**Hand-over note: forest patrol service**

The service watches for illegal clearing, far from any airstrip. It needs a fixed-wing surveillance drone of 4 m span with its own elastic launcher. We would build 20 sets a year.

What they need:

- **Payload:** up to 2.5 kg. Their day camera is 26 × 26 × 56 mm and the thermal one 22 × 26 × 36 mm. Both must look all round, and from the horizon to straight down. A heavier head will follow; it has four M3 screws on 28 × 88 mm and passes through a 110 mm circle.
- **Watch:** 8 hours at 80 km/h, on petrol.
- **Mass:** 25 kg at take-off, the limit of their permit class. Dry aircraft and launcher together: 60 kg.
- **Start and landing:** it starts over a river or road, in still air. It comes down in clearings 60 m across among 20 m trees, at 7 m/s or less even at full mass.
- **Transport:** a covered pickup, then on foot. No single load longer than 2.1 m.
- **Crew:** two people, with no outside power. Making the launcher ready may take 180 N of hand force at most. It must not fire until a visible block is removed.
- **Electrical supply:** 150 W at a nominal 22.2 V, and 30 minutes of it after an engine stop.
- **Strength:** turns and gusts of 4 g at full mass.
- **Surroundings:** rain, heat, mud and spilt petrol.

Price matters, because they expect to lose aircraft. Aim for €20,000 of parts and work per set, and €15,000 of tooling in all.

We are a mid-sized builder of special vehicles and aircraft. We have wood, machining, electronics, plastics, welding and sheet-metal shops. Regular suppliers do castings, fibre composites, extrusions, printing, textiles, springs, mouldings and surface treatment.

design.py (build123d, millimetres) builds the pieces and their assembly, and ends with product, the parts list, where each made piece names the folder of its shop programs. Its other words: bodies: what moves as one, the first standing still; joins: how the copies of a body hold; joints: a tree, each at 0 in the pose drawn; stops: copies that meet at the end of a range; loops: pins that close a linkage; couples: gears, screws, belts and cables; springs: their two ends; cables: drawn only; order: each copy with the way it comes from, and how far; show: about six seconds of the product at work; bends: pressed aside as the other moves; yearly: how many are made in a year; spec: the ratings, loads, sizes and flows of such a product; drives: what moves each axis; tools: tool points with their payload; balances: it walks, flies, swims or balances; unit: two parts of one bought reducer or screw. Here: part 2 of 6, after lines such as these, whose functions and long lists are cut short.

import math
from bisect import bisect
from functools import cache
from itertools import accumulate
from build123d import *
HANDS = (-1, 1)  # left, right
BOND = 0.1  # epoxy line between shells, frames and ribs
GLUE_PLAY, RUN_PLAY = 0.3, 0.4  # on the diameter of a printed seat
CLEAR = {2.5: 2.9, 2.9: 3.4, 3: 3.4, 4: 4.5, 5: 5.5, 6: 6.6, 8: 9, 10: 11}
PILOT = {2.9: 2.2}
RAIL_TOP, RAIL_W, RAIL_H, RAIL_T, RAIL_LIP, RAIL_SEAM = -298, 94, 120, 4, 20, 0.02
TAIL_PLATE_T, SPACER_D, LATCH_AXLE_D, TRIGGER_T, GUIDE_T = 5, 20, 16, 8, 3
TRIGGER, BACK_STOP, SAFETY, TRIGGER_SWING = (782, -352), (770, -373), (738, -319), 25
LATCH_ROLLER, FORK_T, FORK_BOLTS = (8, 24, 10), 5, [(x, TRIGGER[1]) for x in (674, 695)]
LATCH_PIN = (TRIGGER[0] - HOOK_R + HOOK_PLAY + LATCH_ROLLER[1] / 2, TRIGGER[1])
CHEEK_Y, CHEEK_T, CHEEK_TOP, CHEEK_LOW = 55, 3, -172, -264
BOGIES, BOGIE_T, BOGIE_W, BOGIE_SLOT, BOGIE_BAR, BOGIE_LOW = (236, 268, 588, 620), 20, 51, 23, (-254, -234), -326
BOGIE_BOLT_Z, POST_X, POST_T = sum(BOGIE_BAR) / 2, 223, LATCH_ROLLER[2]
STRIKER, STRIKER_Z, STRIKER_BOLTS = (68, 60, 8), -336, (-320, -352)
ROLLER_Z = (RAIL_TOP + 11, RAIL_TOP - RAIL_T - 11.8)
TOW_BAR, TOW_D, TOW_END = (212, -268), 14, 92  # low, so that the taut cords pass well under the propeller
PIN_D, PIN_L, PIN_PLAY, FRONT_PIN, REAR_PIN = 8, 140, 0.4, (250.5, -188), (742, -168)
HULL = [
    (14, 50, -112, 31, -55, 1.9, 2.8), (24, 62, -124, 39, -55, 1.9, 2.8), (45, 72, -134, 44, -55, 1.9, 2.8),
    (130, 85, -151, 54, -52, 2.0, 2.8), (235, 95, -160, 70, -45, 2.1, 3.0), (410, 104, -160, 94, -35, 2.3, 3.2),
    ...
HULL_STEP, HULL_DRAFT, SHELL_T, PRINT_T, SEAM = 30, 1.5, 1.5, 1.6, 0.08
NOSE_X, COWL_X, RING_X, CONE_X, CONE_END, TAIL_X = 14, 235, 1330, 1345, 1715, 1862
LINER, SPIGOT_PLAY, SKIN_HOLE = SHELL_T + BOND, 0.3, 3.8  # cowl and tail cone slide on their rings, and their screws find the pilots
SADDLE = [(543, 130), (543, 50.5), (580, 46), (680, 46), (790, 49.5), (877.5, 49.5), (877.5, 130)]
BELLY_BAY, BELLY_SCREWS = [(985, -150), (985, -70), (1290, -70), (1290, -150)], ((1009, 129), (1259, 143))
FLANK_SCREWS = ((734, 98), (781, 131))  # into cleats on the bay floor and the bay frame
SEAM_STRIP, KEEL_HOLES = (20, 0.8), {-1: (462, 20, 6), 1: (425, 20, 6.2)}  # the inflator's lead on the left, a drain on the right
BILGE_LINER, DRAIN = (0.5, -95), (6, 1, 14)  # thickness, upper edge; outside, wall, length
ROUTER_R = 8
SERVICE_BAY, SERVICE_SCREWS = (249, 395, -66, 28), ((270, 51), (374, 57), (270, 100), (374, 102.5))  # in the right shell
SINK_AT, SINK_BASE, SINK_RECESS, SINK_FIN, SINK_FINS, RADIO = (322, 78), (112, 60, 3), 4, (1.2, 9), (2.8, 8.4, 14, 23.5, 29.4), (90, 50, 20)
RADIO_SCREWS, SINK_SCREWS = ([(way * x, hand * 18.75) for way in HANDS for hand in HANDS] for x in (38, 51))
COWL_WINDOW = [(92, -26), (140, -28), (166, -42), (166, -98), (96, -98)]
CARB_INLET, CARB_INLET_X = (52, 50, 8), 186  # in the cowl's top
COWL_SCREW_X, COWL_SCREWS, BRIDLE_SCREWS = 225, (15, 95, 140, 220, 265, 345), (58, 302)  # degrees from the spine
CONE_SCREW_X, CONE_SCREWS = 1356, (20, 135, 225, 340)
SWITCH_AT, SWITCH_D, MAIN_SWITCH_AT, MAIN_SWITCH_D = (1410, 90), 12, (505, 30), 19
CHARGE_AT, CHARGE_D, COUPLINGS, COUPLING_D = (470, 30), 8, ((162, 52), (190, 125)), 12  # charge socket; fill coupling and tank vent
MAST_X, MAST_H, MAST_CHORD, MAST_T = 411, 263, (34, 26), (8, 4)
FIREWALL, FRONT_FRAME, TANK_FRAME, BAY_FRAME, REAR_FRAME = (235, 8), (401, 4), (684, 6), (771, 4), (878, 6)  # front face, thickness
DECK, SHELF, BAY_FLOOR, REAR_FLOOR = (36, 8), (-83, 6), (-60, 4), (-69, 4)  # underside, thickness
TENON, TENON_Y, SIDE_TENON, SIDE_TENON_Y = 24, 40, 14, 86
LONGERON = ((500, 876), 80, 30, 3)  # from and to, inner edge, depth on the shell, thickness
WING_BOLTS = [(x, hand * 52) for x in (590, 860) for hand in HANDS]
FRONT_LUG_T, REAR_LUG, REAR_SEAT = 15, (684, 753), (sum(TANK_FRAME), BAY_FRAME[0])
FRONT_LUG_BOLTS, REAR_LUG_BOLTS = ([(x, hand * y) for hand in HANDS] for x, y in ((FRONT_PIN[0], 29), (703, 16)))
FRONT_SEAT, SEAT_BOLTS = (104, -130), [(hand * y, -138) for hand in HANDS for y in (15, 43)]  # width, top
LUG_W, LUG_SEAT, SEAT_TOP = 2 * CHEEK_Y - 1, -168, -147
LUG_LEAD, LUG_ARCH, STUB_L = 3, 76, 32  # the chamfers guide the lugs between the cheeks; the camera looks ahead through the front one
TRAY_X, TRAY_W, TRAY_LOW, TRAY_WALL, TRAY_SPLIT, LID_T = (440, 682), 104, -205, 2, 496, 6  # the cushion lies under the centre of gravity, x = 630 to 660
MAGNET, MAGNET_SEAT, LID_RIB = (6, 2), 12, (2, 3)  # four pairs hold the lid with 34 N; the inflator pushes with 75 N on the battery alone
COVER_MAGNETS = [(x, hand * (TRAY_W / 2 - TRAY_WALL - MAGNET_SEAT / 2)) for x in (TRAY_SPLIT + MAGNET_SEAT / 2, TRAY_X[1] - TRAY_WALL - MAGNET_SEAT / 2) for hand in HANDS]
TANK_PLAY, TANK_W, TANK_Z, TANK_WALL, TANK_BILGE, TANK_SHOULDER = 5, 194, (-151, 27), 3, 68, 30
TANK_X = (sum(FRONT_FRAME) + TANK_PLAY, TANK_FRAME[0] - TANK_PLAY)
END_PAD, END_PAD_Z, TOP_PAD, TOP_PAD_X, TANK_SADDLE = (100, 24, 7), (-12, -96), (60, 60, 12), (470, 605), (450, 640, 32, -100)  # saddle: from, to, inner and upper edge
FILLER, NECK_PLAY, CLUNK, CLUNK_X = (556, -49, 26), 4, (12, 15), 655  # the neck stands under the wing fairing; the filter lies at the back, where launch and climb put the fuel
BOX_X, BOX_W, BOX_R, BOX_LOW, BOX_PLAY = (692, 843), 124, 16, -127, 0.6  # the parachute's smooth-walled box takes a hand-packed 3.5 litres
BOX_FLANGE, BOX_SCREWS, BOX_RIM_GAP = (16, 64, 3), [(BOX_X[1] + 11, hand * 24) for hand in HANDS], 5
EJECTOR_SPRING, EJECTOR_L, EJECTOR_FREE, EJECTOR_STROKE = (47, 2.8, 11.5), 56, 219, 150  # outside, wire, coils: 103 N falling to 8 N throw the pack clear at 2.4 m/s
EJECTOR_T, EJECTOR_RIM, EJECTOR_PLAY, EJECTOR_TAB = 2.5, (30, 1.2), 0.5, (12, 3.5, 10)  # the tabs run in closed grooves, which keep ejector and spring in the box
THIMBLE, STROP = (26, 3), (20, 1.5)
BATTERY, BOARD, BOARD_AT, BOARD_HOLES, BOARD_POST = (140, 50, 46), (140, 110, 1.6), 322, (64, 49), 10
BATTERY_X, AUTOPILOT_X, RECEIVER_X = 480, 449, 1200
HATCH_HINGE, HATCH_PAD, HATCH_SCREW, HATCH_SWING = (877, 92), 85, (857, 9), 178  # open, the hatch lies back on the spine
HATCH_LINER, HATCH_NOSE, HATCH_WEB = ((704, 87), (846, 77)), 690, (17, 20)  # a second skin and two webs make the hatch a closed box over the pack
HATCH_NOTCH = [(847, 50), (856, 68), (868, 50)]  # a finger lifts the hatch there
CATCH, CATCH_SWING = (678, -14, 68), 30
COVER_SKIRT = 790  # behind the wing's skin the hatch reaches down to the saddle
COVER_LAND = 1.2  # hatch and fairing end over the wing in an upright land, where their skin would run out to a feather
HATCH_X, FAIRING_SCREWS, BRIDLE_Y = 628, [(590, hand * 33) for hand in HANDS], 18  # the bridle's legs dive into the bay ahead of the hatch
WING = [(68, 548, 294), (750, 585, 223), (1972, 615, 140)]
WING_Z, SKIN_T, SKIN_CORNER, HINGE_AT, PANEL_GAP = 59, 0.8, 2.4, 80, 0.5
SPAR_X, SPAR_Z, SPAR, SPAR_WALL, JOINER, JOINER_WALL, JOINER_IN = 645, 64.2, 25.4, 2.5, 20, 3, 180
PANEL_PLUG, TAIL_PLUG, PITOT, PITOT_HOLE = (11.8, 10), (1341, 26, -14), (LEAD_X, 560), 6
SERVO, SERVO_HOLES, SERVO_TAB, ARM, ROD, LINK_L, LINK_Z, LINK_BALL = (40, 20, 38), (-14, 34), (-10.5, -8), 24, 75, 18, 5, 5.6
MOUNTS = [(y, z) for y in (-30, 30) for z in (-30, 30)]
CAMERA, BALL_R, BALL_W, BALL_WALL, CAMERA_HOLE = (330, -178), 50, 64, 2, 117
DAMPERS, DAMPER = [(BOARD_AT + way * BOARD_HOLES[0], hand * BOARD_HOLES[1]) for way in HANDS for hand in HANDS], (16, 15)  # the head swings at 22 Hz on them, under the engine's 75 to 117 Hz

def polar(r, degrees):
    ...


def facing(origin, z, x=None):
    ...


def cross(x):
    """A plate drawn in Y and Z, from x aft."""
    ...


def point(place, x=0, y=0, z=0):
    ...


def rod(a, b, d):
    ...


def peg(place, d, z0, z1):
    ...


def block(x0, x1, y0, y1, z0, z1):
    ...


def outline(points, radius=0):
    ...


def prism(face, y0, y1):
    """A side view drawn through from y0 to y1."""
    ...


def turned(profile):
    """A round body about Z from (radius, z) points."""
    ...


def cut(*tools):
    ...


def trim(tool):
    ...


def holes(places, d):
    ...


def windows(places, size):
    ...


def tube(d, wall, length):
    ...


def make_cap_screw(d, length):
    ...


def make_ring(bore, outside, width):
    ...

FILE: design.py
BOGIE_OUTLINE = [(hand * y, z) for hand in HANDS for y, z in ((BOGIE_W / 2, BOGIE_LOW), (BOGIE_W / 2, BOGIE_BAR[0]), (CHEEK_Y, BOGIE_BAR[0]),
                (CHEEK_Y, BOGIE_BAR[1]))[::-hand]]
BOGIE_R = (BOGIE_SLOT - POST_T) / 2
BOGIE_TAPS = [((hand * y, z, BOGIE_T / 2), (-hand, 0, 0), d, deep) for hand in HANDS for y, z, d, deep in
              [*((BOGIE_W / 2, z, 8, (BOGIE_W - BOGIE_SLOT) / 2) for z in ROLLER_Z), (CHEEK_Y, BOGIE_BOLT_Z, 6, 18)]]


def bogie_face():
    with BuildSketch() as plan:
        add(outline(BOGIE_OUTLINE))
        fillet([v for v in plan.vertices() if abs(v.Y - BOGIE_BAR[0]) < 0.1 and abs(v.X) < CHEEK_Y - 1], BOGIE_R)
    return plan.face()


def make_bogie():
    """It sits astride the latch post. Four of them share the launch's pitching moment, 0.7 kN to a roller."""
    with BuildPart() as part:
        with BuildSketch():
            add(bogie_face())
            windows([(0, BOGIE_BAR[0] - 50)], (BOGIE_SLOT, 100, BOGIE_R))
        extrude(amount=BOGIE_T)
        cut(*(rod(at, Vector(at) + Vector(way) * deep, d) for at, way, d, deep in BOGIE_TAPS))
        cut(rod((0, BOGIE_BAR[0], BOGIE_T / 2), (0, BOGIE_BAR[1], BOGIE_T / 2), CLEAR[6]))
    return part.part


POST_TAP = 20
POST_TAPS = [*(((x + BOGIE_T / 2, BOGIE_BAR[0]), (0, -1)) for x in BOGIES), *(((POST_X, z), (1, 0)) for z in STRIKER_BOLTS)]


def make_latch_post():
    """The carriage's backbone, from the striker to the latch; its web runs in the rail's slot."""
    top, web, low = BOGIE_BAR[1] - 6, (RAIL_TOP + 2, -340), STRIKER_Z - STRIKER[1] / 2
    with BuildPart() as part:
        with BuildSketch():
            add(outline([(POST_X, low), (POST_X, top), (300, top), (330, web[0]), (536, web[0]), (576, top), (687, top), (715, -184), (770, -184), (770, web[0]),
                         (708, web[0]), (708, low), (660, low), (620, web[1]), (290, web[1]), (250, low)], 4))
            with Locations(*((x + BOGIE_T / 2, BOGIE_BAR[0]) for x in BOGIES)):
                Rectangle(BOGIE_T + 0.3, 30, align=(Align.CENTER, Align.MIN), mode=Mode.SUBTRACT)
            windows([(272, -304)], (44, 36, 10))
            windows([(x, sum(web) / 2) for x in (356, 416, 476)], (46, 20, 9))
            windows([(672, -288)], (40, 52, 12))
            holes(FORK_BOLTS, CLEAR[6])
        extrude(amount=POST_T)
        cut(*(rod((*at, POST_T / 2), Vector(*at, POST_T / 2) + Vector(way) * POST_TAP, 6) for at, way in POST_TAPS))
    return part.part


def make_striker():
    with BuildPart() as part:
        with BuildSketch():
            with Locations((0, STRIKER_Z)):
                RectangleRounded(*STRIKER[:2], 8)
            holes([(0, z) for z in STRIKER_BOLTS], CLEAR[6])
        extrude(amount=STRIKER[2])
    return part.part


PIN_GRIP = 0.02


def make_fork():
    """Two of them carry the latch roller; their heels meet the back stop."""
    nose, heel, z = FORK_BOLTS[0][0] - 11, BACK_STOP[0] - LATCH_AXLE_D / 2, LATCH_PIN[1]
    with BuildPart() as part:
        with BuildSketch():
            add(outline([(nose, z + 12), (heel, z + 12), (heel, z - 28), (heel - 18, z - 28), (heel - 36, z - 12), (nose, z - 12)], 4))
            holes(FORK_BOLTS, CLEAR[6])
            holes([LATCH_PIN], LATCH_ROLLER[0] - PIN_GRIP)
        extrude(amount=FORK_T)
    return part.part


def make_latch_roller(outer):
    bore, outside, width = LATCH_ROLLER
    with BuildPart() as part:
        add(Pos(0, 0, 0.2) * make_ring(12.05, outside, width - 0.4) if outer else make_ring(bore, 12, width))
    return part.part


TOW_HALF = [(TOW_D / 2 + dr, y) for dr, y in ((1.5, CHEEK_Y), (0, CHEEK_Y), (0, TOW_END - 14), (-1.5, TOW_END - 14), (-1.5, TOW_END - 6), (0, TOW_END - 6),
            (0, TOW_END - 1), (-1, TOW_END))]


def make_tow_bar():
    with BuildPart() as part:
        with BuildSketch(Plane.XZ):
            add(outline([(0, -TOW_END), *((r, -z) for r, z in TOW_HALF[::-1]), *TOW_HALF, (0, TOW_END)]))
        revolve(axis=Axis.Z)
    return part.part


# ---------------------------------------------------------------- fuselage

def blend(table, x):
    """The row of a table at x, on curves that pass through its rows and never overshoot them."""
    xs = [r[0] for r in table]
    k = min(max(bisect(xs, x) - 1, 0), len(xs) - 2)
    rate = lambda i: [(b - a) / (xs[i + 1] - xs[i]) for a, b in zip(table[i], table[i + 1])]
    slope = lambda i: [2 * p * q / (p + q) if p * q > 0 else 0 for p, q in zip(rate(max(i - 1, 0)), rate(min(i, len(xs) - 2)))]
    h = xs[k + 1] - xs[k]
    t = (x - xs[k]) / h
    return [(1 + 2 * t) * (1 - t) ** 2 * a + t * (1 - t) ** 2 * h * p + t * t * (3 - 2 * t) * b + t * t * (t - 1) * h * q
            for a, b, p, q in zip(table[k], table[k + 1], slope(k), slope(k + 1))]


def shifted(points, by):
    """A curve moved to its left by a wall's thickness."""
    out = []
    for k, (u, v) in enumerate(points):
        (a, b), (c, d) = points[max(k - 1, 0)], points[min(k + 1, len(points) - 1)]
        step = by / math.hypot(c - a, d - b)
        out.append((u - (d - b) * step, v + (c - a) * step))
    return out


@cache
def flank(x, inset=0):
    """The right side of the fuselage at x as (y, z) points from keel to spine, with draft from the centre seam."""
    _, half, keel, spine, mid, above, below = blend(HULL, x)
    lean, points = math.tan(math.radians(HULL_DRAFT)), []
    for rise, power, turns in ((keel - mid, below, range(100, 0, -1)), (spine - mid, above, range(101))):
        for k in turns:
            c, s = polar(1, 0.9 * k)
            y = half * c ** (2 / power) if k < 100 else 0
            points.append((y, mid + (rise - math.copysign(lean * y, rise)) * s ** (2 / power)))
    points = shifted(points, inset)
    return [(0, points[0][1]), *points[1:-1], (0, points[-1][1])]


def section(x, inset=0):
    points = [Vector(x, *p) for p in flank(x, inset)]
    run = [0, *accumulate((b - a).length for a, b in zip(points, points[1:]))]
    spots = [(bisect(run, s := run[-1] * k / 18) - 1, s) for k in range(1, 18)]
    between = [points[i] + (points[i + 1] - points[i]) * ((s - run[i]) / (run[i + 1] - run[i])) for i, s in spots]
    y, z = polar(run[-1] / 18, HULL_DRAFT)
    edge = Edge.make_spline([points[0], *between, points[-1]], [(0, y, z), (0, -y, z)], parameters=list(range(19)), scale=False)
    return Wire([edge, edge.mirror(Plane.XZ)])


@cache
def hull(x0, x1, inset=0, step=HULL_STEP):
    count = max(round((x1 - x0) / step), 2)
    return Solid.make_loft([section(x0 + (x1 - x0) * k / count, inset) for k in range(count + 1)])


def half_width(x, z, inset=0):
    points = flank(x, inset)
    k = bisect([p[1] for p in points], z)
    (a, b), (c, d) = points[k - 1:k + 1]
    return a + (c - a) * (z - b) / (d - b)


def on_skin(x, degrees):
    """A place on the skin at x, so many degrees round from the spine to the right; Z points out, X aft."""
    def spot(x, turn):
        mid, points = blend(HULL, x)[4], flank(x)[::-1]
        angles = [math.degrees(math.atan2(y, z - mid)) for y, z in points]
        k = bisect(angles, turn)
        a, b = (Vector(x, *p) for p in points[k - 1:k + 1])
        return a + (b - a) * ((turn - angles[k - 1]) / (angles[k] - angles[k - 1]))
    turn, hand = (degrees, 1) if degrees < 180 else (360 - degrees, -1)
    aft = spot(x + 3, turn) - spot(x - 3, turn)
    out = aft.cross(spot(x, turn + 2) - spot(x, turn - 2))
    at, out, aft = (Vector(v.X, hand * v.Y, v.Z) for v in (spot(x, turn), out, aft))
    return facing(at, out, aft)


def mid_body(inset=0):
    return hull(COWL_X - 10, RING_X + 10, inset)


def tail_body(inset=0):
    return hull(RING_X - 30, TAIL_X + 6, inset)


def slab(x0, x1):
    return block(x0, x1, -200, 200, -300, 300)


def service_bay(grow_x, grow_z):
    """The opening through which board and radio are changed."""
    x0, x1, z0, z1 = (v + by for v, by in zip(SERVICE_BAY, (-grow_x, grow_x, -grow_z, grow_z)))
    return prism(outline([(x0, z0), (x1, z0), (x1, z1), (x0, z1)], ROUTER_R), 40, 150)


COAX_HOLE = (MAST_X + 6, 5, 6)
SADDLE_CUT, BELLY_CUT = outline(SADDLE, ROUTER_R), outline(BELLY_BAY, ROUTER_R)


@cache
def plain_shell():
    with BuildPart() as part:
        add(mid_body())
        cut(hull(COWL_X - 11, RING_X + 11, SHELL_T))
        trim(block(COWL_X, RING_X, SEAM, 200, -300, 300))
        cut(prism(SADDLE_CUT, -10, 150), prism(BELLY_CUT, -10, 150))
        cut(rod((CAMERA[0], 0, -200), (CAMERA[0], 0, -120), CAMERA_HOLE))
        cut(*(peg(on_skin(*at), CLEAR[2.9], -4, 2) for at in FLANK_SCREWS))
        cut(*(rod((x, y, -170), (x, y, -150), CLEAR[5]) for x, y in FRONT_LUG_BOLTS + REAR_LUG_BOLTS if y > 0))
    return part.part


def make_shell(hand):
    with BuildPart() as part:
        add(plain_shell() if hand > 0 else plain_shell().mirror(Plane.XZ))
        x, y, d = KEEL_HOLES[hand]
        cut(rod((x, hand * y, -170), (x, hand * y, -150), d))
        if hand > 0:
            cut(rod((*COAX_HOLE[:2], 80), (*COAX_HOLE[:2], 110), COAX_HOLE[2]), peg(on_skin(*MAIN_SWITCH_AT), MAIN_SWITCH_D + 0.2, -6, 2))
            cut(service_bay(0, 0), peg(on_skin(*CHARGE_AT), CHARGE_D + 0.2, -6, 2))
    return part.part


def make_seam_strip(x0, x1, way):
    """Laps the shells' seam from inside, between two frames."""
    width, t = SEAM_STRIP
    with BuildPart() as part:
        add(block(x0, x1, -width / 2, width / 2, 0, 200 * way))
        trim(hull(x0 - 10, x1 + 10, LINER))
        cut(hull(x0 - 11, x1 + 11, LINER + t))
    return part.part


def make_longeron(hand):
    """An angle under the deck's edge, which spreads the wing's and the parachute's pull into the shell."""
    (x0, x1), inner, deep, t = LONGERON
    with BuildPart() as part:
        add(block(x0, x1, hand * inner, hand * 120, DECK[0] - deep, DECK[0]))
        cut(hull(x0 - 11, x1 + 11, LINER + t) & block(x0 - 1, x1 + 1, -120, 120, -20, DECK[0] - t - 1))
        trim(hull(x0 - 10, x1 + 10, LINER))
    return part.part


def screw_pair(x, degrees):
    return [on_skin(x, 360 - degrees), on_skin(x, degrees)]


def make_cleat(at, hand, x0, x1, reach, z0, z1):
    """Takes the screw at one flank, and stands so far in from it."""
    place = screw_pair(*at)[hand > 0]
    with BuildPart() as part:
        add(block(x0, x1, round(point(place).Y) - hand * reach, hand * 120, z0, z1))
        trim(hull(at[0] - 20, at[0] + 20, PRINT_T + BOND))
        cut(peg(place, PILOT[2.9], -11, 0))
    return part.part


def make_cover_cleat(k, hand):
    x, _ = at = BELLY_SCREWS[k]
    return make_cleat(at, hand, x - 7, x + 7, 16, round(point(on_skin(*at)).Z) - 6, REAR_FLOOR[0])


def make_frame_cleat(hand):
    x, _ = at = FLANK_SCREWS[1]
    z = round(point(on_skin(*at)).Z)
    return make_cleat(at, hand, sum(BAY_FRAME), x + 5, 16, z - 7, z + 10)


def make_floor_cleat(hand):
    x, _ = at = FLANK_SCREWS[0]
    return make_cleat(at, hand, x - 7, x + 7, 14, sum(BAY_FLOOR), round(point(on_skin(*at)).Z) + 7)


PAD = 0.6  # screw seats stand proud of the skin


def make_service_frame():
    (x0, x1), places = SERVICE_BAY[:2], [on_skin(*at) for at in SERVICE_SCREWS]
    with BuildPart() as part:
        add(service_bay(5, 8))
        cut(hull(x0 - 12, x1 + 12, LINER + 2.4))
        add(service_bay(1.5, -8.5) - hull(x0 - 13, x1 + 13, LINER + 10))  # rib
        cut(service_bay(-2, -12))
        add([peg(place, 9, -11, -1) for place in places])
        trim(hull(x0 - 10, x1 + 10, LINER))
        cut(*(peg(place, PILOT[2.9], -12, 0) for place in places))
    return part.part


SINK_OUT = point(on_skin(*SINK_AT), z=1) - point(on_skin(*SINK_AT))
SINK = facing(point(on_skin(*SINK_AT), z=-SINK_RECESS), SINK_OUT, (SINK_OUT.Y, -SINK_OUT.X, 0))  # its fins lie level


def make_service_cover():
    """A ramped tray in it carries the heat sink; the radio stands in through the tray's window."""
    (x0, x1), places = SERVICE_BAY[:2], [on_skin(*at) for at in SERVICE_SCREWS]
    half, wide, ramp = SINK_BASE[0] / 2 + 0.5, SINK_BASE[1] / 2 + 0.5, 6
    tray = lambda by: SINK * prism(outline([(-half - by, -by), (half + by, -by), (half + by + 2 * ramp, 2 * SINK_RECESS - by), (-half - by - 2 * ramp, 2 * SINK_RECESS - by)]),
                                   -wide - by, wide + by)
    with BuildPart() as part:
        add(service_bay(-0.7, -0.7))
        cut(hull(x0 - 10, x1 + 10, LINER))
        add([tray(PRINT_T), *(peg(SINK * Pos(*at), 8, -8, 0) for at in SINK_SCREWS)])
        trim(hull(x0 - 11, x1 + 11))
        add([peg(place, 8, -1, PAD) for place in places])
        cut(tray(0), SINK * Pos(0, 0, -10) * make_box(RADIO[0] + 1, RADIO[1] + 1, 11))
        cut(*(peg(place, CLEAR[2.9], -4, 2) for place in places), *(peg(SINK * Pos(*at), PILOT[2.9], -8, 0) for at in SINK_SCREWS))
    return part.part


def sink_outline():
    (_, width, t), (fin, high) = SINK_BASE, SINK_FIN
    middles = sorted(hand * y for hand in HANDS for y in SINK_FINS)
    comb = [corner for y in middles for corner in ((y - fin / 2, t), (y - fin / 2, t + high), (y + fin / 2, t + high), (y + fin / 2, t))]
    return [(-width / 2, 0), *comb[1:-1], (width / 2, 0)][::-1]


def make_heat_sink():
    with BuildPart() as part:
        with BuildSketch(Plane.YZ):
            add(outline(sink_outline()))
        extrude(amount=SINK_BASE[0] / 2, both=True)
        cut(*(peg(Pos(*at), CLEAR[3], 0, SINK_BASE[2]) for at in RADIO_SCREWS + SINK_SCREWS))
    return part.part


def make_radio():
    """It hangs from its cooling face, on z = 0."""
    with BuildPart() as part:
        add(Pos(0, 0, -RADIO[2]) * make_box(*RADIO))
        cut(*(peg(Pos(*at), 3, -7, 0) for at in RADIO_SCREWS))
    return part.part


def make_cowl():
    with BuildPart() as part:
        add(hull(NOSE_X, COWL_X - 0.3, 0, 9))
        add([peg(on_skin(COWL_SCREW_X, a), d, -1, PAD) for angles, d in ((COWL_SCREWS, 9), (BRIDLE_SCREWS, 12)) for a in angles])
        cut(hull(NOSE_X + 2, COWL_X + 1, PRINT_T, 9))
        cut(*(peg(on_skin(COWL_SCREW_X, a), d, -4, 3) for angles, d in ((COWL_SCREWS, SKIN_HOLE), (BRIDLE_SCREWS, CLEAR[5])) for a in angles))
        add([peg(on_skin(*at), COUPLING_D + 8, -4, PAD) for at in COUPLINGS])
        cut(*(peg(on_skin(*at), COUPLING_D + GLUE_PLAY, -6, 2) for at in COUPLINGS))
        cut(prism(outline(COWL_WINDOW, 6), -120, -40))
        with BuildSketch(Plane.YZ.offset(NOSE_X - 1)):
            Circle(24)
            with Locations((0, -68)):
                RectangleRounded(66, 56, 14)  # cooling air in
        extrude(amount=5, mode=Mode.SUBTRACT)
        with BuildSketch(Plane.XY.offset(-170)):
            with Locations((170, 0)):
                RectangleRounded(60, 80, 14)  # cooling air out
        extrude(amount=35, mode=Mode.SUBTRACT)
        with BuildSketch(Plane.XY.offset(40)):
            with Locations((CARB_INLET_X, 0)):
                RectangleRounded(*CARB_INLET)
        extrude(amount=35, mode=Mode.SUBTRACT)
    return part.part


def make_nose_ring():
    places = [(on_skin(COWL_SCREW_X, a), d, bore) for angles, d, bore in ((COWL_SCREWS, 9, PILOT[2.9]), (BRIDLE_SCREWS, 13, 6)) for a in angles]
    with BuildPart() as part:
        add(slab(COWL_X - 19, COWL_X))
        cut(hull(COWL_X - 22, COWL_X + 2, PRINT_T + 4))
        add([peg(place, d, -12, -1) for place, d, _ in places])
        trim(hull(COWL_X - 21, COWL_X + 1, PRINT_T + SPIGOT_PLAY))
        cut(*(peg(place, bore, -13, 0) for place, _, bore in places))
        cut(*(peg(on_skin(COWL_SCREW_X, a), 10, -2.4, 0) for a in BRIDLE_SCREWS))
    return part.part


BRIDLE_LUG, BRIDLE_BEND, BRIDLE_EYE = (13, 1.5), (7, 40), (8, 6)  # width, thickness; the bend aft of the screw, its angle; the eye beyond it, its size
BRIDLE_EAR = Pos(BRIDLE_BEND[0], 0, 2 * BRIDLE_LUG[1]) * Rot(0, -BRIDLE_BEND[1], 0) * Pos(0, 0, -2 * BRIDLE_LUG[1])


def make_bridle_lug():
    """Its ear is bent up from the skin, so that the cord passes under it."""
    (width, t), (bend, angle), (eye, d) = BRIDLE_LUG, BRIDLE_BEND, BRIDLE_EYE
    with BuildPart() as part:
        for plane, way, reach, bore in ((Plane((bend, 0, 0)), -1, bend, CLEAR[5]), (Plane(BRIDLE_EAR), 1, eye, d)):
            with BuildSketch(plane):
                with Locations((way * reach / 2, 0)):
                    Rectangle(reach, width)
                with Locations((way * reach, 0)):
                    Circle(width / 2)
                holes([(way * reach, 0)], bore)
            extrude(amount=t)
        with BuildSketch(Plane.YZ.offset(bend)):
            Rectangle(width, t, align=(Align.CENTER, Align.MIN))
        revolve(axis=Axis((bend, 0, 2 * t), (0, -1, 0)), revolution_arc=angle)
    return part.part


def make_coupling():
    r = COUPLING_D / 2
    return turned([(0, -20), (2, -20), (2, -12), (r, -12), (r, 0), (r + 3, 0), (r + 3, 2), (r - 1, 2), (r - 1, 5), (2.5, 5), (2.5, 1), (0, 1)])


def make_tank_vent():
    r = COUPLING_D / 2
    return turned([(0, -20), (2, -20), (2, -16), (r, -16), (r, 0), (r + 3, 0), (r + 3, 2), (3, 2), (3, 10), (1.5, 10), (1.5, 1), (0, 1)])


def make_charge_socket():
    return turned([(0, -13), (3.25, -13), (3.25, -8), (4, -8), (4, 0), (5, 0), (5, 2), (2.8, 2), (2.8, -7), (0, -7)])


def make_tail_ring():
    places, (x, y, z) = [on_skin(CONE_SCREW_X, a) for a in CONE_SCREWS], TAIL_PLUG
    with BuildPart() as part:
        add(slab(RING_X - 20, CONE_X + 20))
        cut(hull(RING_X - 23, CONE_X + 23, PRINT_T + 2.7))
        add([*(peg(place, 9, -11, -1) for place in places), block(x - 6, x, y - 10, 100, z - 10, z + 10)])
        trim(hull(RING_X - 22, CONE_X + 22, PRINT_T + SPIGOT_PLAY))
        add(hull(RING_X - 20, RING_X + 1, LINER + BOND / 2) - hull(RING_X - 21, RING_X + 2, PRINT_T + 1.5))
        add(hull(RING_X + 0.3, CONE_X - 0.3) - hull(RING_X - 1, CONE_X + 1, PRINT_T + 1))
        cut(*(peg(place, PILOT[2.9], -12, 0) for place in places), on_axis(x - 7, x + 1, PANEL_PLUG[0] + GLUE_PLAY, y, z))
    return part.part


def make_riser_clip():
    top = blend(HULL, RING_X + 7)[3]
    with BuildPart() as part:
        add(prism(outline([(RING_X + 0.5, top - 8), (CONE_X - 0.5, top - 8), (CONE_X - 0.5, top + 8), (RING_X + 0.5, top + 9)], 2), -20, 20))
        cut(hull(RING_X - 5, CONE_X + 5, -BOND), block(RING_X, CONE_X, -5, 5, top - 8, top + 4.6))
    return part.part


def make_mast_foot():
    top = blend(HULL, MAST_X)[3]
    with BuildPart() as part:
        for z, size in ((top - 8, (62, 34)), (top + 17, (42, 17))):
            with BuildSketch(Plane((MAST_X, 0, z))):
                Ellipse(size[0] / 2, size[1] / 2)
        loft()
        cut(hull(MAST_X - 45, MAST_X + 45, -BOND))
        with BuildSketch(Plane((MAST_X, 0, top + 5))):
            Ellipse((MAST_CHORD[0] + GLUE_PLAY) / 2, (MAST_T[0] + GLUE_PLAY) / 2)
        extrude(amount=14, mode=Mode.SUBTRACT)
        cut(rod((*COAX_HOLE[:2], top - 2), (*COAX_HOLE[:2], top + 6), COAX_HOLE[2]))
    return part.part


def make_mast():
    with BuildPart() as part:
        for z, chord, thick in zip((0, MAST_H), MAST_CHORD, MAST_T):
            with BuildSketch(Plane.XY.offset(z)):
                Ellipse(chord / 2, thick / 2)
        loft()
    return part.part


HOOK_Y = (CATCH[1] - 11.5, CATCH[1] - 5.5)


def saddle_cover(x0, x1):
    """The fuselage's skin over the wing, from x0 to x1."""
    front, rear = SADDLE[0][0] + 1, SADDLE[-1][0] - 1
    over_wing = [p for p in foil(WING[0][0], 1, -1.2) if p[1] > WING_Z + 6]
    sill = [(front, WING_Z + 6), *over_wing[:-1], (COVER_SKIRT, 69)]
    edge = [(front, 130), *sill, (COVER_SKIRT, 50.6), (rear - 9, 50.6), (rear, 59), (rear, 130)]
    plan = [*((x, half_width(x, z + COVER_LAND)) for x, z in sill), (COVER_SKIRT, 150), (rear + 1, 150)]
    blunt = upright(outline(plan + [(x, -y) for x, y in plan[::-1]]), 0, 150)
    return (prism(outline(edge), -150, 150) & slab(x0, x1) & blunt) - hull(x0 - 11, x1 + 11, PRINT_T)


def make_wing_fairing():
    """Screwed down over battery and wing bolts; the bridle's legs lie on it and leave its notches aft."""
    x0, x1 = SADDLE[0][0], HATCH_X - 1
    places = [Pos(*at, sum(DECK)) for at in FAIRING_SCREWS]
    with BuildPart() as part:
        add([saddle_cover(x0, x1), *(peg(place, 10, 0, 70) for place in places)])
        trim(hull(x0 - 10, x1 + 10))
        cut(*(peg(place, CLEAR[2.9], 0, 3) for place in places), *(peg(place, 6.5, 2.5, 70) for place in places))
        cut(*(block(x1 - 8, x1 + 1, y - 3, y + 3, 90, 130) for y in (-BRIDLE_Y, 0, BRIDLE_Y)))
    return part.part


def liner_z(x):
    (x0, z0), (x1, z1) = HATCH_LINER
    return z0 + (z1 - z0) * (x - x0) / (x1 - x0)


def make_hatch():
    """The ejector's 103 N go from the liner through the webs to the hook and the hinge."""
    rear, x, z, pad = SADDLE[-1][0] - 1, CATCH[0], CATCH[2] + ARM, HATCH_SCREW[0] + 9
    front, back = HATCH_LINER
    liner = outline([(HATCH_NOSE, 104), front, back, (back[0], 110), (HATCH_NOSE, 110)])
    web = outline([(x + 11, liner_z(x + 11)), back, (pad, HATCH_PAD - 2), (pad, 110), (x + 11, 110)])
    with BuildPart() as part:
        add(prism(liner, -150, 150))
        cut(prism(Face(liner.outer_wire().offset_2d(-PRINT_T, kind=Kind.INTERSECTION)), -150, 150))
        add(saddle_cover(HATCH_X, rear + 1))
        add([block(back[0] - 1, pad, -HATCH_WEB[0], HATCH_WEB[0], HATCH_PAD, 100), *(prism(web, *(hand * y for y in HATCH_WEB)) for hand in HANDS)])
        add(prism(outline([(x - 2.5, z - 1.9), (x - 2.5, z - 10), (x + 11, z - 10), (x + 11, liner_z(x + 11)), front, (front[0] - 8, 120), (x - 8, 120), (x - 8, z + 7), (x + 2.5, z + 4),
                           (x + 2.5, z - 1.9)]), *HOOK_Y))
        trim(hull(HATCH_X - 10, rear + 10))
        cut(prism(outline(HATCH_NOTCH), -150, 150))
        cut(block(pad, rear + 1, -17, 17, 70, 110), rod((x, 30, z), (x, 100, z), 7))  # a key reaches the catch pin
        cut(*(peg(Pos(at, y, liner_z(at)), 8, -1, PRINT_T + 0.5) for at in (front[0] + 10, back[0] - 10) for y in (-34, 0, 34)))  # the powder runs out
        for hand in HANDS:
            at = Pos(HATCH_SCREW[0], hand * HATCH_SCREW[1], HATCH_PAD)
            cut(peg(at, CLEAR[3], 0, 20), peg(at, 6.5, 3, 20))
    return part.part


HINGE_SCREWS = [(hand * 7, HATCH_HINGE[1] - 22) for hand in HANDS]


def make_hinge_leaf(moving):
    x, z = HATCH_HINGE
    knuckle = lambda y0, y1, d: rod((x, y0, z), (x, y1, z), d)
    with BuildPart() as part:
        if moving:
            add(block(HATCH_SCREW[0] - 7, x - 5, -15, 15, HATCH_PAD - 3, HATCH_PAD))
            add([prism(outline([(x - 9, HATCH_PAD - 1), (x - 5, HATCH_PAD - 1), (x - 1, z), (x - 2, z + 2), (x - 9, z - 2)]), hand * 8.2, hand * 15) for hand in HANDS])
            add([knuckle(hand * 8.2, hand * 15, 6) for hand in HANDS])
            cut(knuckle(-15, 15, 3.1), *(peg(Pos(HATCH_SCREW[0], hand * HATCH_SCREW[1], HATCH_PAD), 3, -3, 0) for hand in HANDS))
        else:
            add([block(x - 1, x + 1, -12, 12, z - 30, z - 12), block(x - 1, x + 1, -8, 8, z - 12, z - 8), block(x - 1.6, x - 0.2, -8, 8, z - 9, z)])
            add([knuckle(-8, 8, 6), knuckle(-15, 15, 3)])
            cut(*(rod((x - 2, *at), (x + 2, *at), CLEAR[2.9]) for at in HINGE_SCREWS))
    return part.part


def make_belly_cover():
    (x0, low), _, (x1, top), _ = BELLY_BAY
    places = [place for at in BELLY_SCREWS for place in screw_pair(*at)]
    with BuildPart() as part:
        add(prism(outline([(x0 + 0.7, low), (x0 + 0.7, top - 0.7), (x1 - 0.7, top - 0.7), (x1 - 0.7, low)], ROUTER_R), -150, 150))
        cut(hull(x0 - 11, x1 + 11, PRINT_T))
        trim(hull(x0 - 10, x1 + 10))
        add([peg(place, 8, -1, PAD) for place in places])
        cut(*(peg(place, SKIN_HOLE, -4, 2) for place in places))
    return part.part


BLOWER, BLOWER_Z = (41, 38), -182  # across, long


def make_cushion_tray():
    """Glued under the keel, between the carriage's cheeks: the inflator ahead of its bulkhead, the cushion behind."""
    (x0, x1), half, t = TRAY_X, TRAY_W / 2, TRAY_WALL
    body = lambda by: prism(outline([(x0 + by, -140), (x0 + by, -170), (x0 + 12 + by, TRAY_LOW + by), (x1 - by, TRAY_LOW + by), (x1 - by, -140)]), by - half, half - by)
    places = [Pos(*at, TRAY_LOW) for at in COVER_MAGNETS]
    with BuildPart() as part:
        add(body(0))
        cut(body(t) & slab(x0, TRAY_SPLIT - t), block(TRAY_SPLIT, x1 - t, t - half, half - t, TRAY_LOW, -140))
        add([block(x0, x1, hand * (half - 10), hand * half, -161, -140) for hand in HANDS])  # flanges
        add([place * make_box(MAGNET_SEAT + t, MAGNET_SEAT + t, MAGNET[1] + t) for place in places])
        cut(hull(x0 - 15, x1 + 15, -BOND), on_axis(TRAY_SPLIT - t, TRAY_SPLIT, BLOWER[0] - 7, 0, BLOWER_Z))
        cut(*(peg(place, MAGNET[0] + GLUE_PLAY, 0, MAGNET[1]) for place in places))
        cut(*(block(x0, x0 + 14, y - 3, y + 3, -198, -172) for y in range(-35, 36, 10)))  # air in
    return part.part


def lid_ribs(play):
    """Between the magnets' seats, inside the tray's bulkhead and rear wall."""
    (t, high), half = LID_RIB, COVER_MAGNETS[1][1] - (MAGNET_SEAT + TRAY_WALL) / 2 - SPIGOT_PLAY
    return [block(x - way * play, x + way * (t + play), -half - play, half + play, TRAY_LOW, TRAY_LOW + high + play)
            for x, way in ((TRAY_SPLIT + SPIGOT_PLAY, 1), (TRAY_X[1] - TRAY_WALL - SPIGOT_PLAY, -1))]


def make_cushion_lid():
    """Held by magnets, and by two ribs against the launch."""
    with BuildPart() as part:
        add(block(TRAY_SPLIT - 4, TRAY_X[1], -TRAY_W / 2, TRAY_W / 2, TRAY_LOW - LID_T, TRAY_LOW))
        chamfer(part.edges().group_by(Axis.Z)[0], 2)
        add(lid_ribs(0))
        cut(*(peg(Pos(*at, TRAY_LOW), MAGNET[0] + GLUE_PLAY, -MAGNET[1], 0) for at in COVER_MAGNETS))
    return part.part


def make_cushion():
    half, seat = TRAY_W / 2 - TRAY_WALL - 0.5, (MAGNET_SEAT + TRAY_WALL) / 2 + 0.5
    with BuildPart() as part:
        add(block(TRAY_SPLIT, TRAY_X[1] - TRAY_WALL - 0.5, -half, half, TRAY_LOW, -161.5))
        cut(*(block(x - seat, x + seat, y - seat, y + seat, TRAY_LOW, -160) for x, y in COVER_MAGNETS), *lid_ribs(1))
    return part.part


FRONT_LUG_X, STUB_SEAT, SEAT_TAP = FRONT_PIN[0] - FRONT_LUG_T / 2, PIN_D + 0.1, 20


def make_front_lug():
    """An arch under the keel, with a stub pin in each leg."""
    half, low = LUG_W / 2, FRONT_PIN[1] - 9
    with BuildPart() as part:
        with BuildSketch():
            add(outline([(way * y, z) for way in HANDS for y, z in ((half - LUG_LEAD, low), (half, low + LUG_LEAD), (half, -140))[::way]]))
            add(hull_face(FRONT_LUG_X + FRONT_LUG_T, -BOND), mode=Mode.SUBTRACT)
            windows([(0, LUG_SEAT - 30)], (LUG_ARCH, 60, 4))
        extrude(amount=FRONT_LUG_T)
        cut(rod((-LUG_W, FRONT_PIN[1], FRONT_LUG_T / 2), (LUG_W, FRONT_PIN[1], FRONT_LUG_T / 2), STUB_SEAT))
        cut(*(rod((y, LUG_SEAT, FRONT_LUG_T / 2), (y, -140, FRONT_LUG_T / 2), CLEAR[5]) for _, y in FRONT_LUG_BOLTS))
    return part.part


def make_front_seat():
    width, top = FRONT_SEAT
    keel = blend(HULL, FRONT_LUG_X)[2]
    with BuildPart() as part:
        with BuildSketch():
            add(hull_face(FRONT_LUG_X, LINER))
            with Locations((0, top)):
                RectangleRounded(width, 60, 6, align=(Align.CENTER, Align.MAX), mode=Mode.INTERSECT)
            holes(SEAT_BOLTS, 5)
        extrude(amount=FRONT_LUG_T)
        cut(*(rod((y, keel, FRONT_LUG_T / 2), (y, keel + SEAT_TAP, FRONT_LUG_T / 2), 5) for _, y in FRONT_LUG_BOLTS))
    return part.part

def make_rear_lug():
    (x, z), (x0, x1) = REAR_PIN, REAR_LUG
    with BuildPart() as part:
        add(prism(outline([(x0, -140), (x0, LUG_SEAT - 7), (x1, z - 9), (x1, -140)], 4), -LUG_W / 2, LUG_W / 2))
        chamfer([edge for face in part.faces().filter_by(Axis.Y) for edge in face.edges()], LUG_LEAD)
        cut(hull(x0 - 15, x1 + 15, -BOND), rod((x, -LUG_W, z), (x, LUG_W, z), PIN_D + GLUE_PLAY))
        for bolt in REAR_LUG_BOLTS:
            cut(peg(at := Pos(*bolt, LUG_SEAT), CLEAR[5], 0, 20), peg(at, 9.5, -30, 0))
    return part.part


def make_rear_seat():
    x0, x1 = REAR_SEAT
    with BuildPart() as part:
        add(block(x0, x1, -30, 30, -170, SEAT_TOP))
        trim(hull(x0 - 10, x1 + 10, LINER))
        cut(*(peg(Pos(*bolt, SEAT_TOP), 6, -20, 0) for bolt in REAR_LUG_BOLTS))
    return part.part


# Frames and decks key into each other with tenons

def hull_face(x, inset):
    face = Face(cross(x).inverse() * section(x, inset))
    return face if face.normal_at().Z > 0 else -face


def frame_face(x, t):
    return hull_face(x if x < WING[0][1] else x + t, LINER)


def mortises(*decks):
    for z, t in decks:
        with Locations(*((hand * TENON_Y, z + t / 2) for hand in HANDS)):
            Rectangle(TENON + 0.2, t + 0.3, mode=Mode.SUBTRACT)


def deck_face(x0, x1, z, tenons):
    """A deck between two frames that follows the shell at height z, with tenons of the given lengths fore and aft."""
    xs = [x0 + (x1 - x0) * k / 8 for k in range(9)]
    with BuildSketch() as sketch:
        with BuildLine():
            sides = [Spline(*((x, hand * half_width(x, z, LINER)) for x in xs)) for hand in HANDS]
            Line(sides[0] @ 0, sides[1] @ 0)
            Line(sides[0] @ 1, sides[1] @ 1)
        make_face()
        for x, length in zip((x0, x1), tenons):
            if length:
                with Locations(*((x, hand * TENON_Y) for hand in HANDS)):
                    Rectangle(2 * length, TENON)
    face = sketch.face()
    return face if face.normal_at().Z > 0 else -face


IGNITION_Z, REGULATOR_Z, UNIT_SCREW_Y = -107, -64, 39
UNIT_SCREWS, BRACKET_SCREWS = [(hand * UNIT_SCREW_Y, z) for z in (IGNITION_Z, REGULATOR_Z) for hand in HANDS], [(-4, -6), (-4, 5)]
ENGINE_LEADS, HOSE_HOLES, TAIL_LEADS, KEEL_LEAD = (58, 8), ((-16, 48), (0, 54), (16, 48)), (72, 14), (-20, -153)  # hoses: feed, fill, vent


BOX_MIDDLE, GROOVE_Y = sum(BOX_X) / 2, BOX_W / 2 + EJECTOR_TAB[1]


def box_plan(grow, grooves=None):
    """The inside of the parachute box from above, grown all round; with its grooves, grown by another amount, if that is given."""
    with BuildSketch() as sketch:
        with Locations((BOX_MIDDLE, 0)):
            RectangleRounded(BOX_X[1] - BOX_X[0] + 2 * grow, BOX_W + 2 * grow, BOX_R + grow)
            if grooves is not None:
                Rectangle(EJECTOR_TAB[0] + 2 * grooves, 2 * (GROOVE_Y + grooves))
    return sketch.face()


def make_firewall():
    with BuildPart() as part:
        with BuildSketch():
            add(frame_face(*FIREWALL))
            mortises((SHELF[0], SHELF[1]))
            holes(MOUNTS + SEAT_BOLTS, CLEAR[5])
            holes([ENGINE_LEADS], 16)
            holes(HOSE_HOLES, 7)
            holes(UNIT_SCREWS + BRACKET_SCREWS, PILOT[2.9])
        extrude(amount=FIREWALL[1])
    return part.part


def make_front_frame():
    with BuildPart() as part:
        with BuildSketch():
            add(frame_face(*FRONT_FRAME))
            mortises(SHELF, DECK)
            windows([(0, 62)], (70, 24, 8))
            windows([(hand * 67, 29) for hand in HANDS], (24, 14, 3))
            windows([(hand * 42, -50) for hand in HANDS], (64, 36, 10))
            windows([(0, -126)], (110, 28, 12))
            holes([KEEL_LEAD], 4)
        extrude(amount=FRONT_FRAME[1])
    return part.part


def make_tank_frame():
    """Takes the tank's push at launch, and ends under the longerons."""
    with BuildPart() as part:
        with BuildSketch():
            add(frame_face(*TANK_FRAME))
            with Locations((0, DECK[0] - LONGERON[2] - 2)):
                Rectangle(300, 300, align=(Align.CENTER, Align.MIN), mode=Mode.SUBTRACT)
            with Locations(*((hand * SIDE_TENON_Y, BAY_FLOOR[0] + BAY_FLOOR[1] / 2) for hand in HANDS)):
                Rectangle(SIDE_TENON + 0.2, BAY_FLOOR[1] + 0.3, mode=Mode.SUBTRACT)
            windows([(hand * 36, -54) for hand in HANDS], (52, 40, 12))
        extrude(amount=TANK_FRAME[1])
    return part.part


def make_bay_frame():
    """The parachute box stands in it, with its spring over the frame."""
    with BuildPart() as part:
        with BuildSketch():
            add(frame_face(*BAY_FRAME))
            with Locations((0, BAY_FLOOR[0])):
                Rectangle(300, 300, align=(Align.CENTER, Align.MIN), mode=Mode.SUBTRACT)
            with Locations(*((hand * SIDE_TENON_Y, BAY_FLOOR[0]) for hand in HANDS)):
                Rectangle(SIDE_TENON, 2 * BAY_FLOOR[1])
            with Locations((0, BOX_LOW)):
                RectangleRounded(2 * (GROOVE_Y + PRINT_T + BOX_PLAY), 200, 1, align=(Align.CENTER, Align.MIN), mode=Mode.SUBTRACT)
        extrude(amount=BAY_FRAME[1])
    return part.part


def make_rear_frame():
    with BuildPart() as part:
        with BuildSketch():
            add(frame_face(*REAR_FRAME))
            mortises(DECK, BAY_FLOOR, REAR_FLOOR)
            windows([(0, -14)], (100, 72, 10))
            windows([(0, -102)], (80, 36, 12))
            holes([TAIL_LEADS], 18)
            holes(HINGE_SCREWS, PILOT[2.9])
        extrude(amount=REAR_FRAME[1])
    return part.part


def make_shelf():
    with BuildPart() as part:
        with BuildSketch():
            add(deck_face(sum(FIREWALL), FRONT_FRAME[0], SHELF[0], (FIREWALL[1], FRONT_FRAME[1])))
            holes(DAMPERS, CLEAR[3])
            windows([(BOARD_AT, 0)], (96, 70, 14))
            windows([(BOARD_AT, hand * 70) for hand in HANDS], (100, 22, 8))
        extrude(amount=SHELF[1])
    return part.part


WELL_X, BATTERY_END = (CATCH[0] - SERVO[1] / 2 - 2.2, BOX_MIDDLE), BATTERY_X + BATTERY[0]
STRAP_X, BATTERY_STOP = BATTERY_X + 50, (6, 8)


def make_deck():
    with BuildPart() as part:
        with BuildSketch():
            add(deck_face(sum(FRONT_FRAME), REAR_FRAME[0], sum(DECK), (FRONT_FRAME[1], REAR_FRAME[1])))
            windows([(sum(WELL_X) / 2, 0)], (WELL_X[1] - WELL_X[0], BOX_W + 2 * (PRINT_T + BOX_PLAY), 8))
            add(box_plan(PRINT_T + BOX_PLAY, PRINT_T + BOX_PLAY), mode=Mode.SUBTRACT)
            windows([(AUTOPILOT_X, hand * 62) for hand in HANDS], (56, 26, 10))
            windows([(STRAP_X, hand * (BATTERY[1] / 2 + 3)) for hand in HANDS], (24, 6, 1))
            with Locations((BATTERY_END + BATTERY_STOP[0] / 2, 0)):
                Rectangle(BATTERY_STOP[0] + 0.2, TENON + 0.2, mode=Mode.SUBTRACT)
            holes(FAIRING_SCREWS + BOX_SCREWS, PILOT[2.9])
            holes(WING_BOLTS, 7.6)
            holes([FILLER[:2]], FILLER[2] + 2 * NECK_PLAY)
        extrude(amount=DECK[1])
    return part.part


def make_bay_floor():
    """A collar round the parachute box."""
    with BuildPart() as part:
        with BuildSketch():
            add(deck_face(sum(TANK_FRAME), REAR_FRAME[0], BAY_FLOOR[0], (0, REAR_FRAME[1])))
            add(box_plan(PRINT_T + BOX_PLAY, PRINT_T + BOX_PLAY), mode=Mode.SUBTRACT)
            with Locations((sum(TANK_FRAME), 0)):
                Rectangle(4 * BOX_R, BOX_W + 2 * (PRINT_T + BOX_PLAY), mode=Mode.SUBTRACT)
            with Locations(*((sum(TANK_FRAME), hand * SIDE_TENON_Y) for hand in HANDS)):
                Rectangle(2 * TANK_FRAME[1], SIDE_TENON)
            with Locations(*((BAY_FRAME[0] + BAY_FRAME[1] / 2, hand * SIDE_TENON_Y) for hand in HANDS)):
                Rectangle(BAY_FRAME[1] + 0.2, SIDE_TENON + 0.2, mode=Mode.SUBTRACT)
        extrude(amount=BAY_FLOOR[1])
    return part.part


def make_rear_floor():
    with BuildPart() as part:
        with BuildSketch():
            add(deck_face(sum(REAR_FRAME), RING_X - 22, REAR_FLOOR[0], (REAR_FRAME[1], 0)))
            windows([(x, 0) for x in (945, 1090)], (90, 100, 16))
        extrude(amount=REAR_FLOOR[1])
    return part.part


def make_battery_stop():
    """Takes the battery's push at launch."""
    t, high = BATTERY_STOP
    with BuildPart() as part:
        with BuildSketch():
            Rectangle(BATTERY[1], high, align=(Align.CENTER, Align.MIN))
            Rectangle(TENON, DECK[1], align=(Align.CENTER, Align.MAX))
        extrude(amount=t)
    return part.part


def tank_body(inset):
    """The tank's outside, or with an inset the room in it."""
    (x0, x1), (z0, z1), half = TANK_X, TANK_Z, TANK_W / 2 - inset
    with BuildPart() as part:
        with BuildSketch(Plane.YZ.offset(x0 + inset)) as front:
            add(outline([(-half, z0 + inset), (half, z0 + inset), (half, z1 - inset), (-half, z1 - inset)]))
            fillet(front.vertices().group_by(Axis.Y)[0], TANK_BILGE - inset)
            fillet(front.vertices().group_by(Axis.Y)[-1], TANK_SHOULDER - inset)
        extrude(amount=x1 - x0 - 2 * inset)
        fillet([edge for face in part.faces().filter_by(Axis.X) for edge in face.edges()], 14 - inset)
    return part.part


FILLER_TOP, FILLER_BORE, NIPPLES = 52, 21, [polar(7, angle) for angle in (-90, 180, 90)]  # feed, fill, vent


def make_tank():
    neck = Pos(*FILLER[:2], 0)
    with BuildPart() as part:
        add([tank_body(0), peg(neck, FILLER[2], TANK_Z[1] - 2, FILLER_TOP)])
        cut(tank_body(TANK_WALL), peg(neck, FILLER_BORE, TANK_Z[1] - 8, FILLER_TOP))
    return part.part


def make_tank_cap():
    """Its screw squeezes the rubber between two plates, so that it swells inside the neck. The spring clips on its barbs are left out"""
    bore = FILLER_BORE / 2
    with BuildPart() as part:
        add(turned([(0, -16), (bore - 1, -16), (bore, -14), (bore + 0.4, -12), (bore + 0.4, -4), (bore, -2), (bore, 0), (bore + 4, 0), (bore + 4, 3), (0, 3)]))
        add(Pos(0, 0, 3) * make_cap_screw(3, 3))
        add([Pos(*at) * turned([(0, -24), (2, -24), (2, 9), (2.4, 9), (1.7, 13), (0, 13)]) for at in NIPPLES])
    return part.part


def make_tank_saddle(hand):
    """Foam 10 thick, as the tank presses it into the bilge."""
    x0, x1, inner, top = TANK_SADDLE
    with BuildPart() as part:
        add(block(x0, x1, hand * inner, hand * 120, -170, top))
        trim(hull(x0 - 10, x1 + 10, LINER + BILGE_LINER[0] + BOND))
        cut(tank_body(0))
    return part.part


def make_bilge_liner():
    (t, top), x0, x1 = BILGE_LINER, sum(FRONT_FRAME) + BOND, TANK_FRAME[0] - BOND
    with BuildPart() as part:
        add(block(x0, x1, -120, 120, -170, top))
        trim(hull(x0 - 10, x1 + 10, LINER))
        cut(hull(x0 - 11, x1 + 11, LINER + t))
        cut(*(rod((x, hand * y, -170), (x, hand * y, -150), d) for hand, (x, y, d) in KEEL_HOLES.items()))
    return part.part


def make_box(length, width, height, radius=3):
    """The case of a bought unit, standing on z = 0."""
    with BuildPart() as part:
        Box(length, width, height, align=(Align.CENTER, Align.CENTER, Align.MIN))
        fillet(part.edges().filter_by(Axis.Z), radius)
    return part.part


EJECTOR_Z = BOX_LOW + EJECTOR_T
EJECTOR_AT = Pos(BOX_MIDDLE, 0, EJECTOR_Z)
HAT_D = EJECTOR_SPRING[0] + 2 + 2 * EJECTOR_T


def upright(face, z0, z1):
    return Solid.extrude(Pos(0, 0, z0) * face, (0, 0, z1 - z0))


def make_parachute_box():
    """Its grooves are open below, for the ejector's tabs, and end where these stop."""
    stop, (reach, wide, t) = EJECTOR_Z + EJECTOR_TAB[2] + EJECTOR_STROKE, BOX_FLANGE
    rim = [(x, liner_z(x) - BOX_RIM_GAP) for x in (BOX_X[0] - 10, BOX_X[1] + 10)]
    with BuildPart() as part:
        add([upright(box_plan(PRINT_T), EJECTOR_Z, 100), upright(box_plan(PRINT_T, PRINT_T), EJECTOR_Z, stop + 6)])
        add(block(BOX_X[1], BOX_X[1] + PRINT_T + reach, -wide / 2, wide / 2, sum(DECK), sum(DECK) + t))
        cut(upright(box_plan(0), EJECTOR_Z, 100), upright(box_plan(0, 0), EJECTOR_Z, stop))
        cut(prism(outline([*rim, (rim[1][0], 110), (rim[0][0], 110)]), -BOX_W, BOX_W))
        cut(*(peg(Pos(*at, sum(DECK)), CLEAR[2.9], 0, t) for at in BOX_SCREWS))
    return part.part


def make_parachute():
    """The pack stands in the ejector and bears on the hatch."""
    with BuildPart() as part:
        add(upright(box_plan(-EJECTOR_PLAY - EJECTOR_RIM[1]), EJECTOR_Z + EJECTOR_T, 120))
        add(upright(box_plan(-EJECTOR_PLAY), EJECTOR_Z + EJECTOR_RIM[0], 120))
        trim(prism(outline([(BOX_X[0], BOX_LOW), (BOX_X[1], BOX_LOW), *((x, liner_z(x) - BOND) for x in BOX_X[::-1])]), -BOX_W, BOX_W))
        trim(hull(HATCH_X - 11, SADDLE[-1][0] + 11, PRINT_T + BOND))
        cut(peg(EJECTOR_AT, HAT_D, 0, EJECTOR_L + EJECTOR_T))
    return part.part


def make_ejector():
    """A piston with a hat over the spring; its rim keeps the cloth out of the gap."""
    rim, wall = EJECTOR_RIM
    with BuildPart() as part:
        add([upright(box_plan(-EJECTOR_PLAY), EJECTOR_Z, EJECTOR_Z + rim), upright(box_plan(-EJECTOR_PLAY, -EJECTOR_PLAY), EJECTOR_Z, EJECTOR_Z + EJECTOR_TAB[2])])
        cut(upright(box_plan(-EJECTOR_PLAY - wall), EJECTOR_Z + EJECTOR_T, EJECTOR_Z + rim))
        add(peg(EJECTOR_AT, HAT_D, 0, EJECTOR_L + EJECTOR_T))
        cut(peg(EJECTOR_AT, HAT_D - 2 * EJECTOR_T, 0, EJECTOR_L))
    return part.part


def make_ejector_spring():
    return tube(*EJECTOR_SPRING[:2], EJECTOR_L)


def make_spring_seat():
    """Bonded on as the box's bottom once ejector and spring are in; air follows the ejector through its holes."""
    spigot = EJECTOR_SPRING[0] - 2 * EJECTOR_SPRING[1] - 1
    with BuildPart() as part:
        with BuildSketch(Plane.XY.offset(BOX_LOW)):
            add(box_plan(PRINT_T, PRINT_T))
            holes([(BOX_MIDDLE + way * 50, hand * 36) for way in HANDS for hand in HANDS], 30)
        extrude(amount=EJECTOR_T)
        add(EJECTOR_AT * tube(spigot, 2, EJECTOR_L - 6))
    return part.part


def make_thimble():
    """Rounds the main spar's corners for the parachute's strop, which lies between its flanges."""
    (width, wall), (band, t) = THIMBLE, STROP
    with BuildPart() as part:
        with BuildSketch():
            RectangleRounded(SPAR + 2 * (wall + t), SPAR + 2 * (wall + t), 2 * wall + t)
            Rectangle(SPAR + GLUE_PLAY, SPAR + GLUE_PLAY, mode=Mode.SUBTRACT)
        extrude(amount=width / 2, both=True)
        with BuildSketch():
            Rectangle(2 * SPAR, 2 * SPAR)
            RectangleRounded(SPAR + 2 * wall, SPAR + 2 * wall, 2 * wall, mode=Mode.SUBTRACT)
        extrude(amount=band / 2 + 0.1, both=True, mode=Mode.SUBTRACT)
    return part.part


def make_strop():
    # Its end and the lines' slack lie folded in the pack
    (width, t), size, r = STROP, SPAR + 2 * THIMBLE[1], 2 * THIMBLE[1]
    path = [(0, size / 2), (14, 24), (BOX_X[0] - SPAR_X - 0.5, 24)]
    with BuildPart() as part:
        with BuildSketch():
            RectangleRounded(size + 2 * t, size + 2 * t, r + t)
            add(outline(path + [(x, z + t) for x, z in path[::-1]]))
            RectangleRounded(size, size, r, mode=Mode.SUBTRACT)
        extrude(amount=width / 2, both=True)
    return part.part


def make_battery_strap():
    half, high = BATTERY[1] / 2, BATTERY[2]
    with BuildPart() as part:
        with BuildSketch(Plane.YZ):
            with Locations((0, (high - DECK[1]) / 2)):
                Rectangle(2 * half + 2, high + DECK[1] + 2)
                Rectangle(2 * half, high + DECK[1], mode=Mode.SUBTRACT)
        extrude(amount=10, both=True)
    return part.part


def make_blower():
    d, length = BLOWER
    with BuildPart() as part:
        add(make_box(d, d, 4, 5))
        add(rod((0, 0, 0), (0, 0, length), d - 1))
        Hole(d / 2 - 3)
        add([rod((0, 0, 6), (0, 0, length - 4), 18), *(Pos(0, 0, 26) * Rot(0, 0, 72 * k) * Rot(35, 0, 0) * block(0, d / 2 - 2, -5, 5, 0, 1) for k in range(5))])
    return part.part


def make_power_board():
    with BuildPart() as part:
        with BuildSketch():
            Rectangle(*BOARD[:2])
            holes([(x - BOARD_AT, y) for x, y in DAMPERS], 3.2)
        extrude(amount=BOARD[2])
    return part.part


def make_board_post():
    with BuildPart() as part:
        with BuildSketch():
            RegularPolygon(2.75, 6, major_radius=False)
            holes([(0, 0)], 3)
        extrude(amount=BOARD_POST)
    return part.part
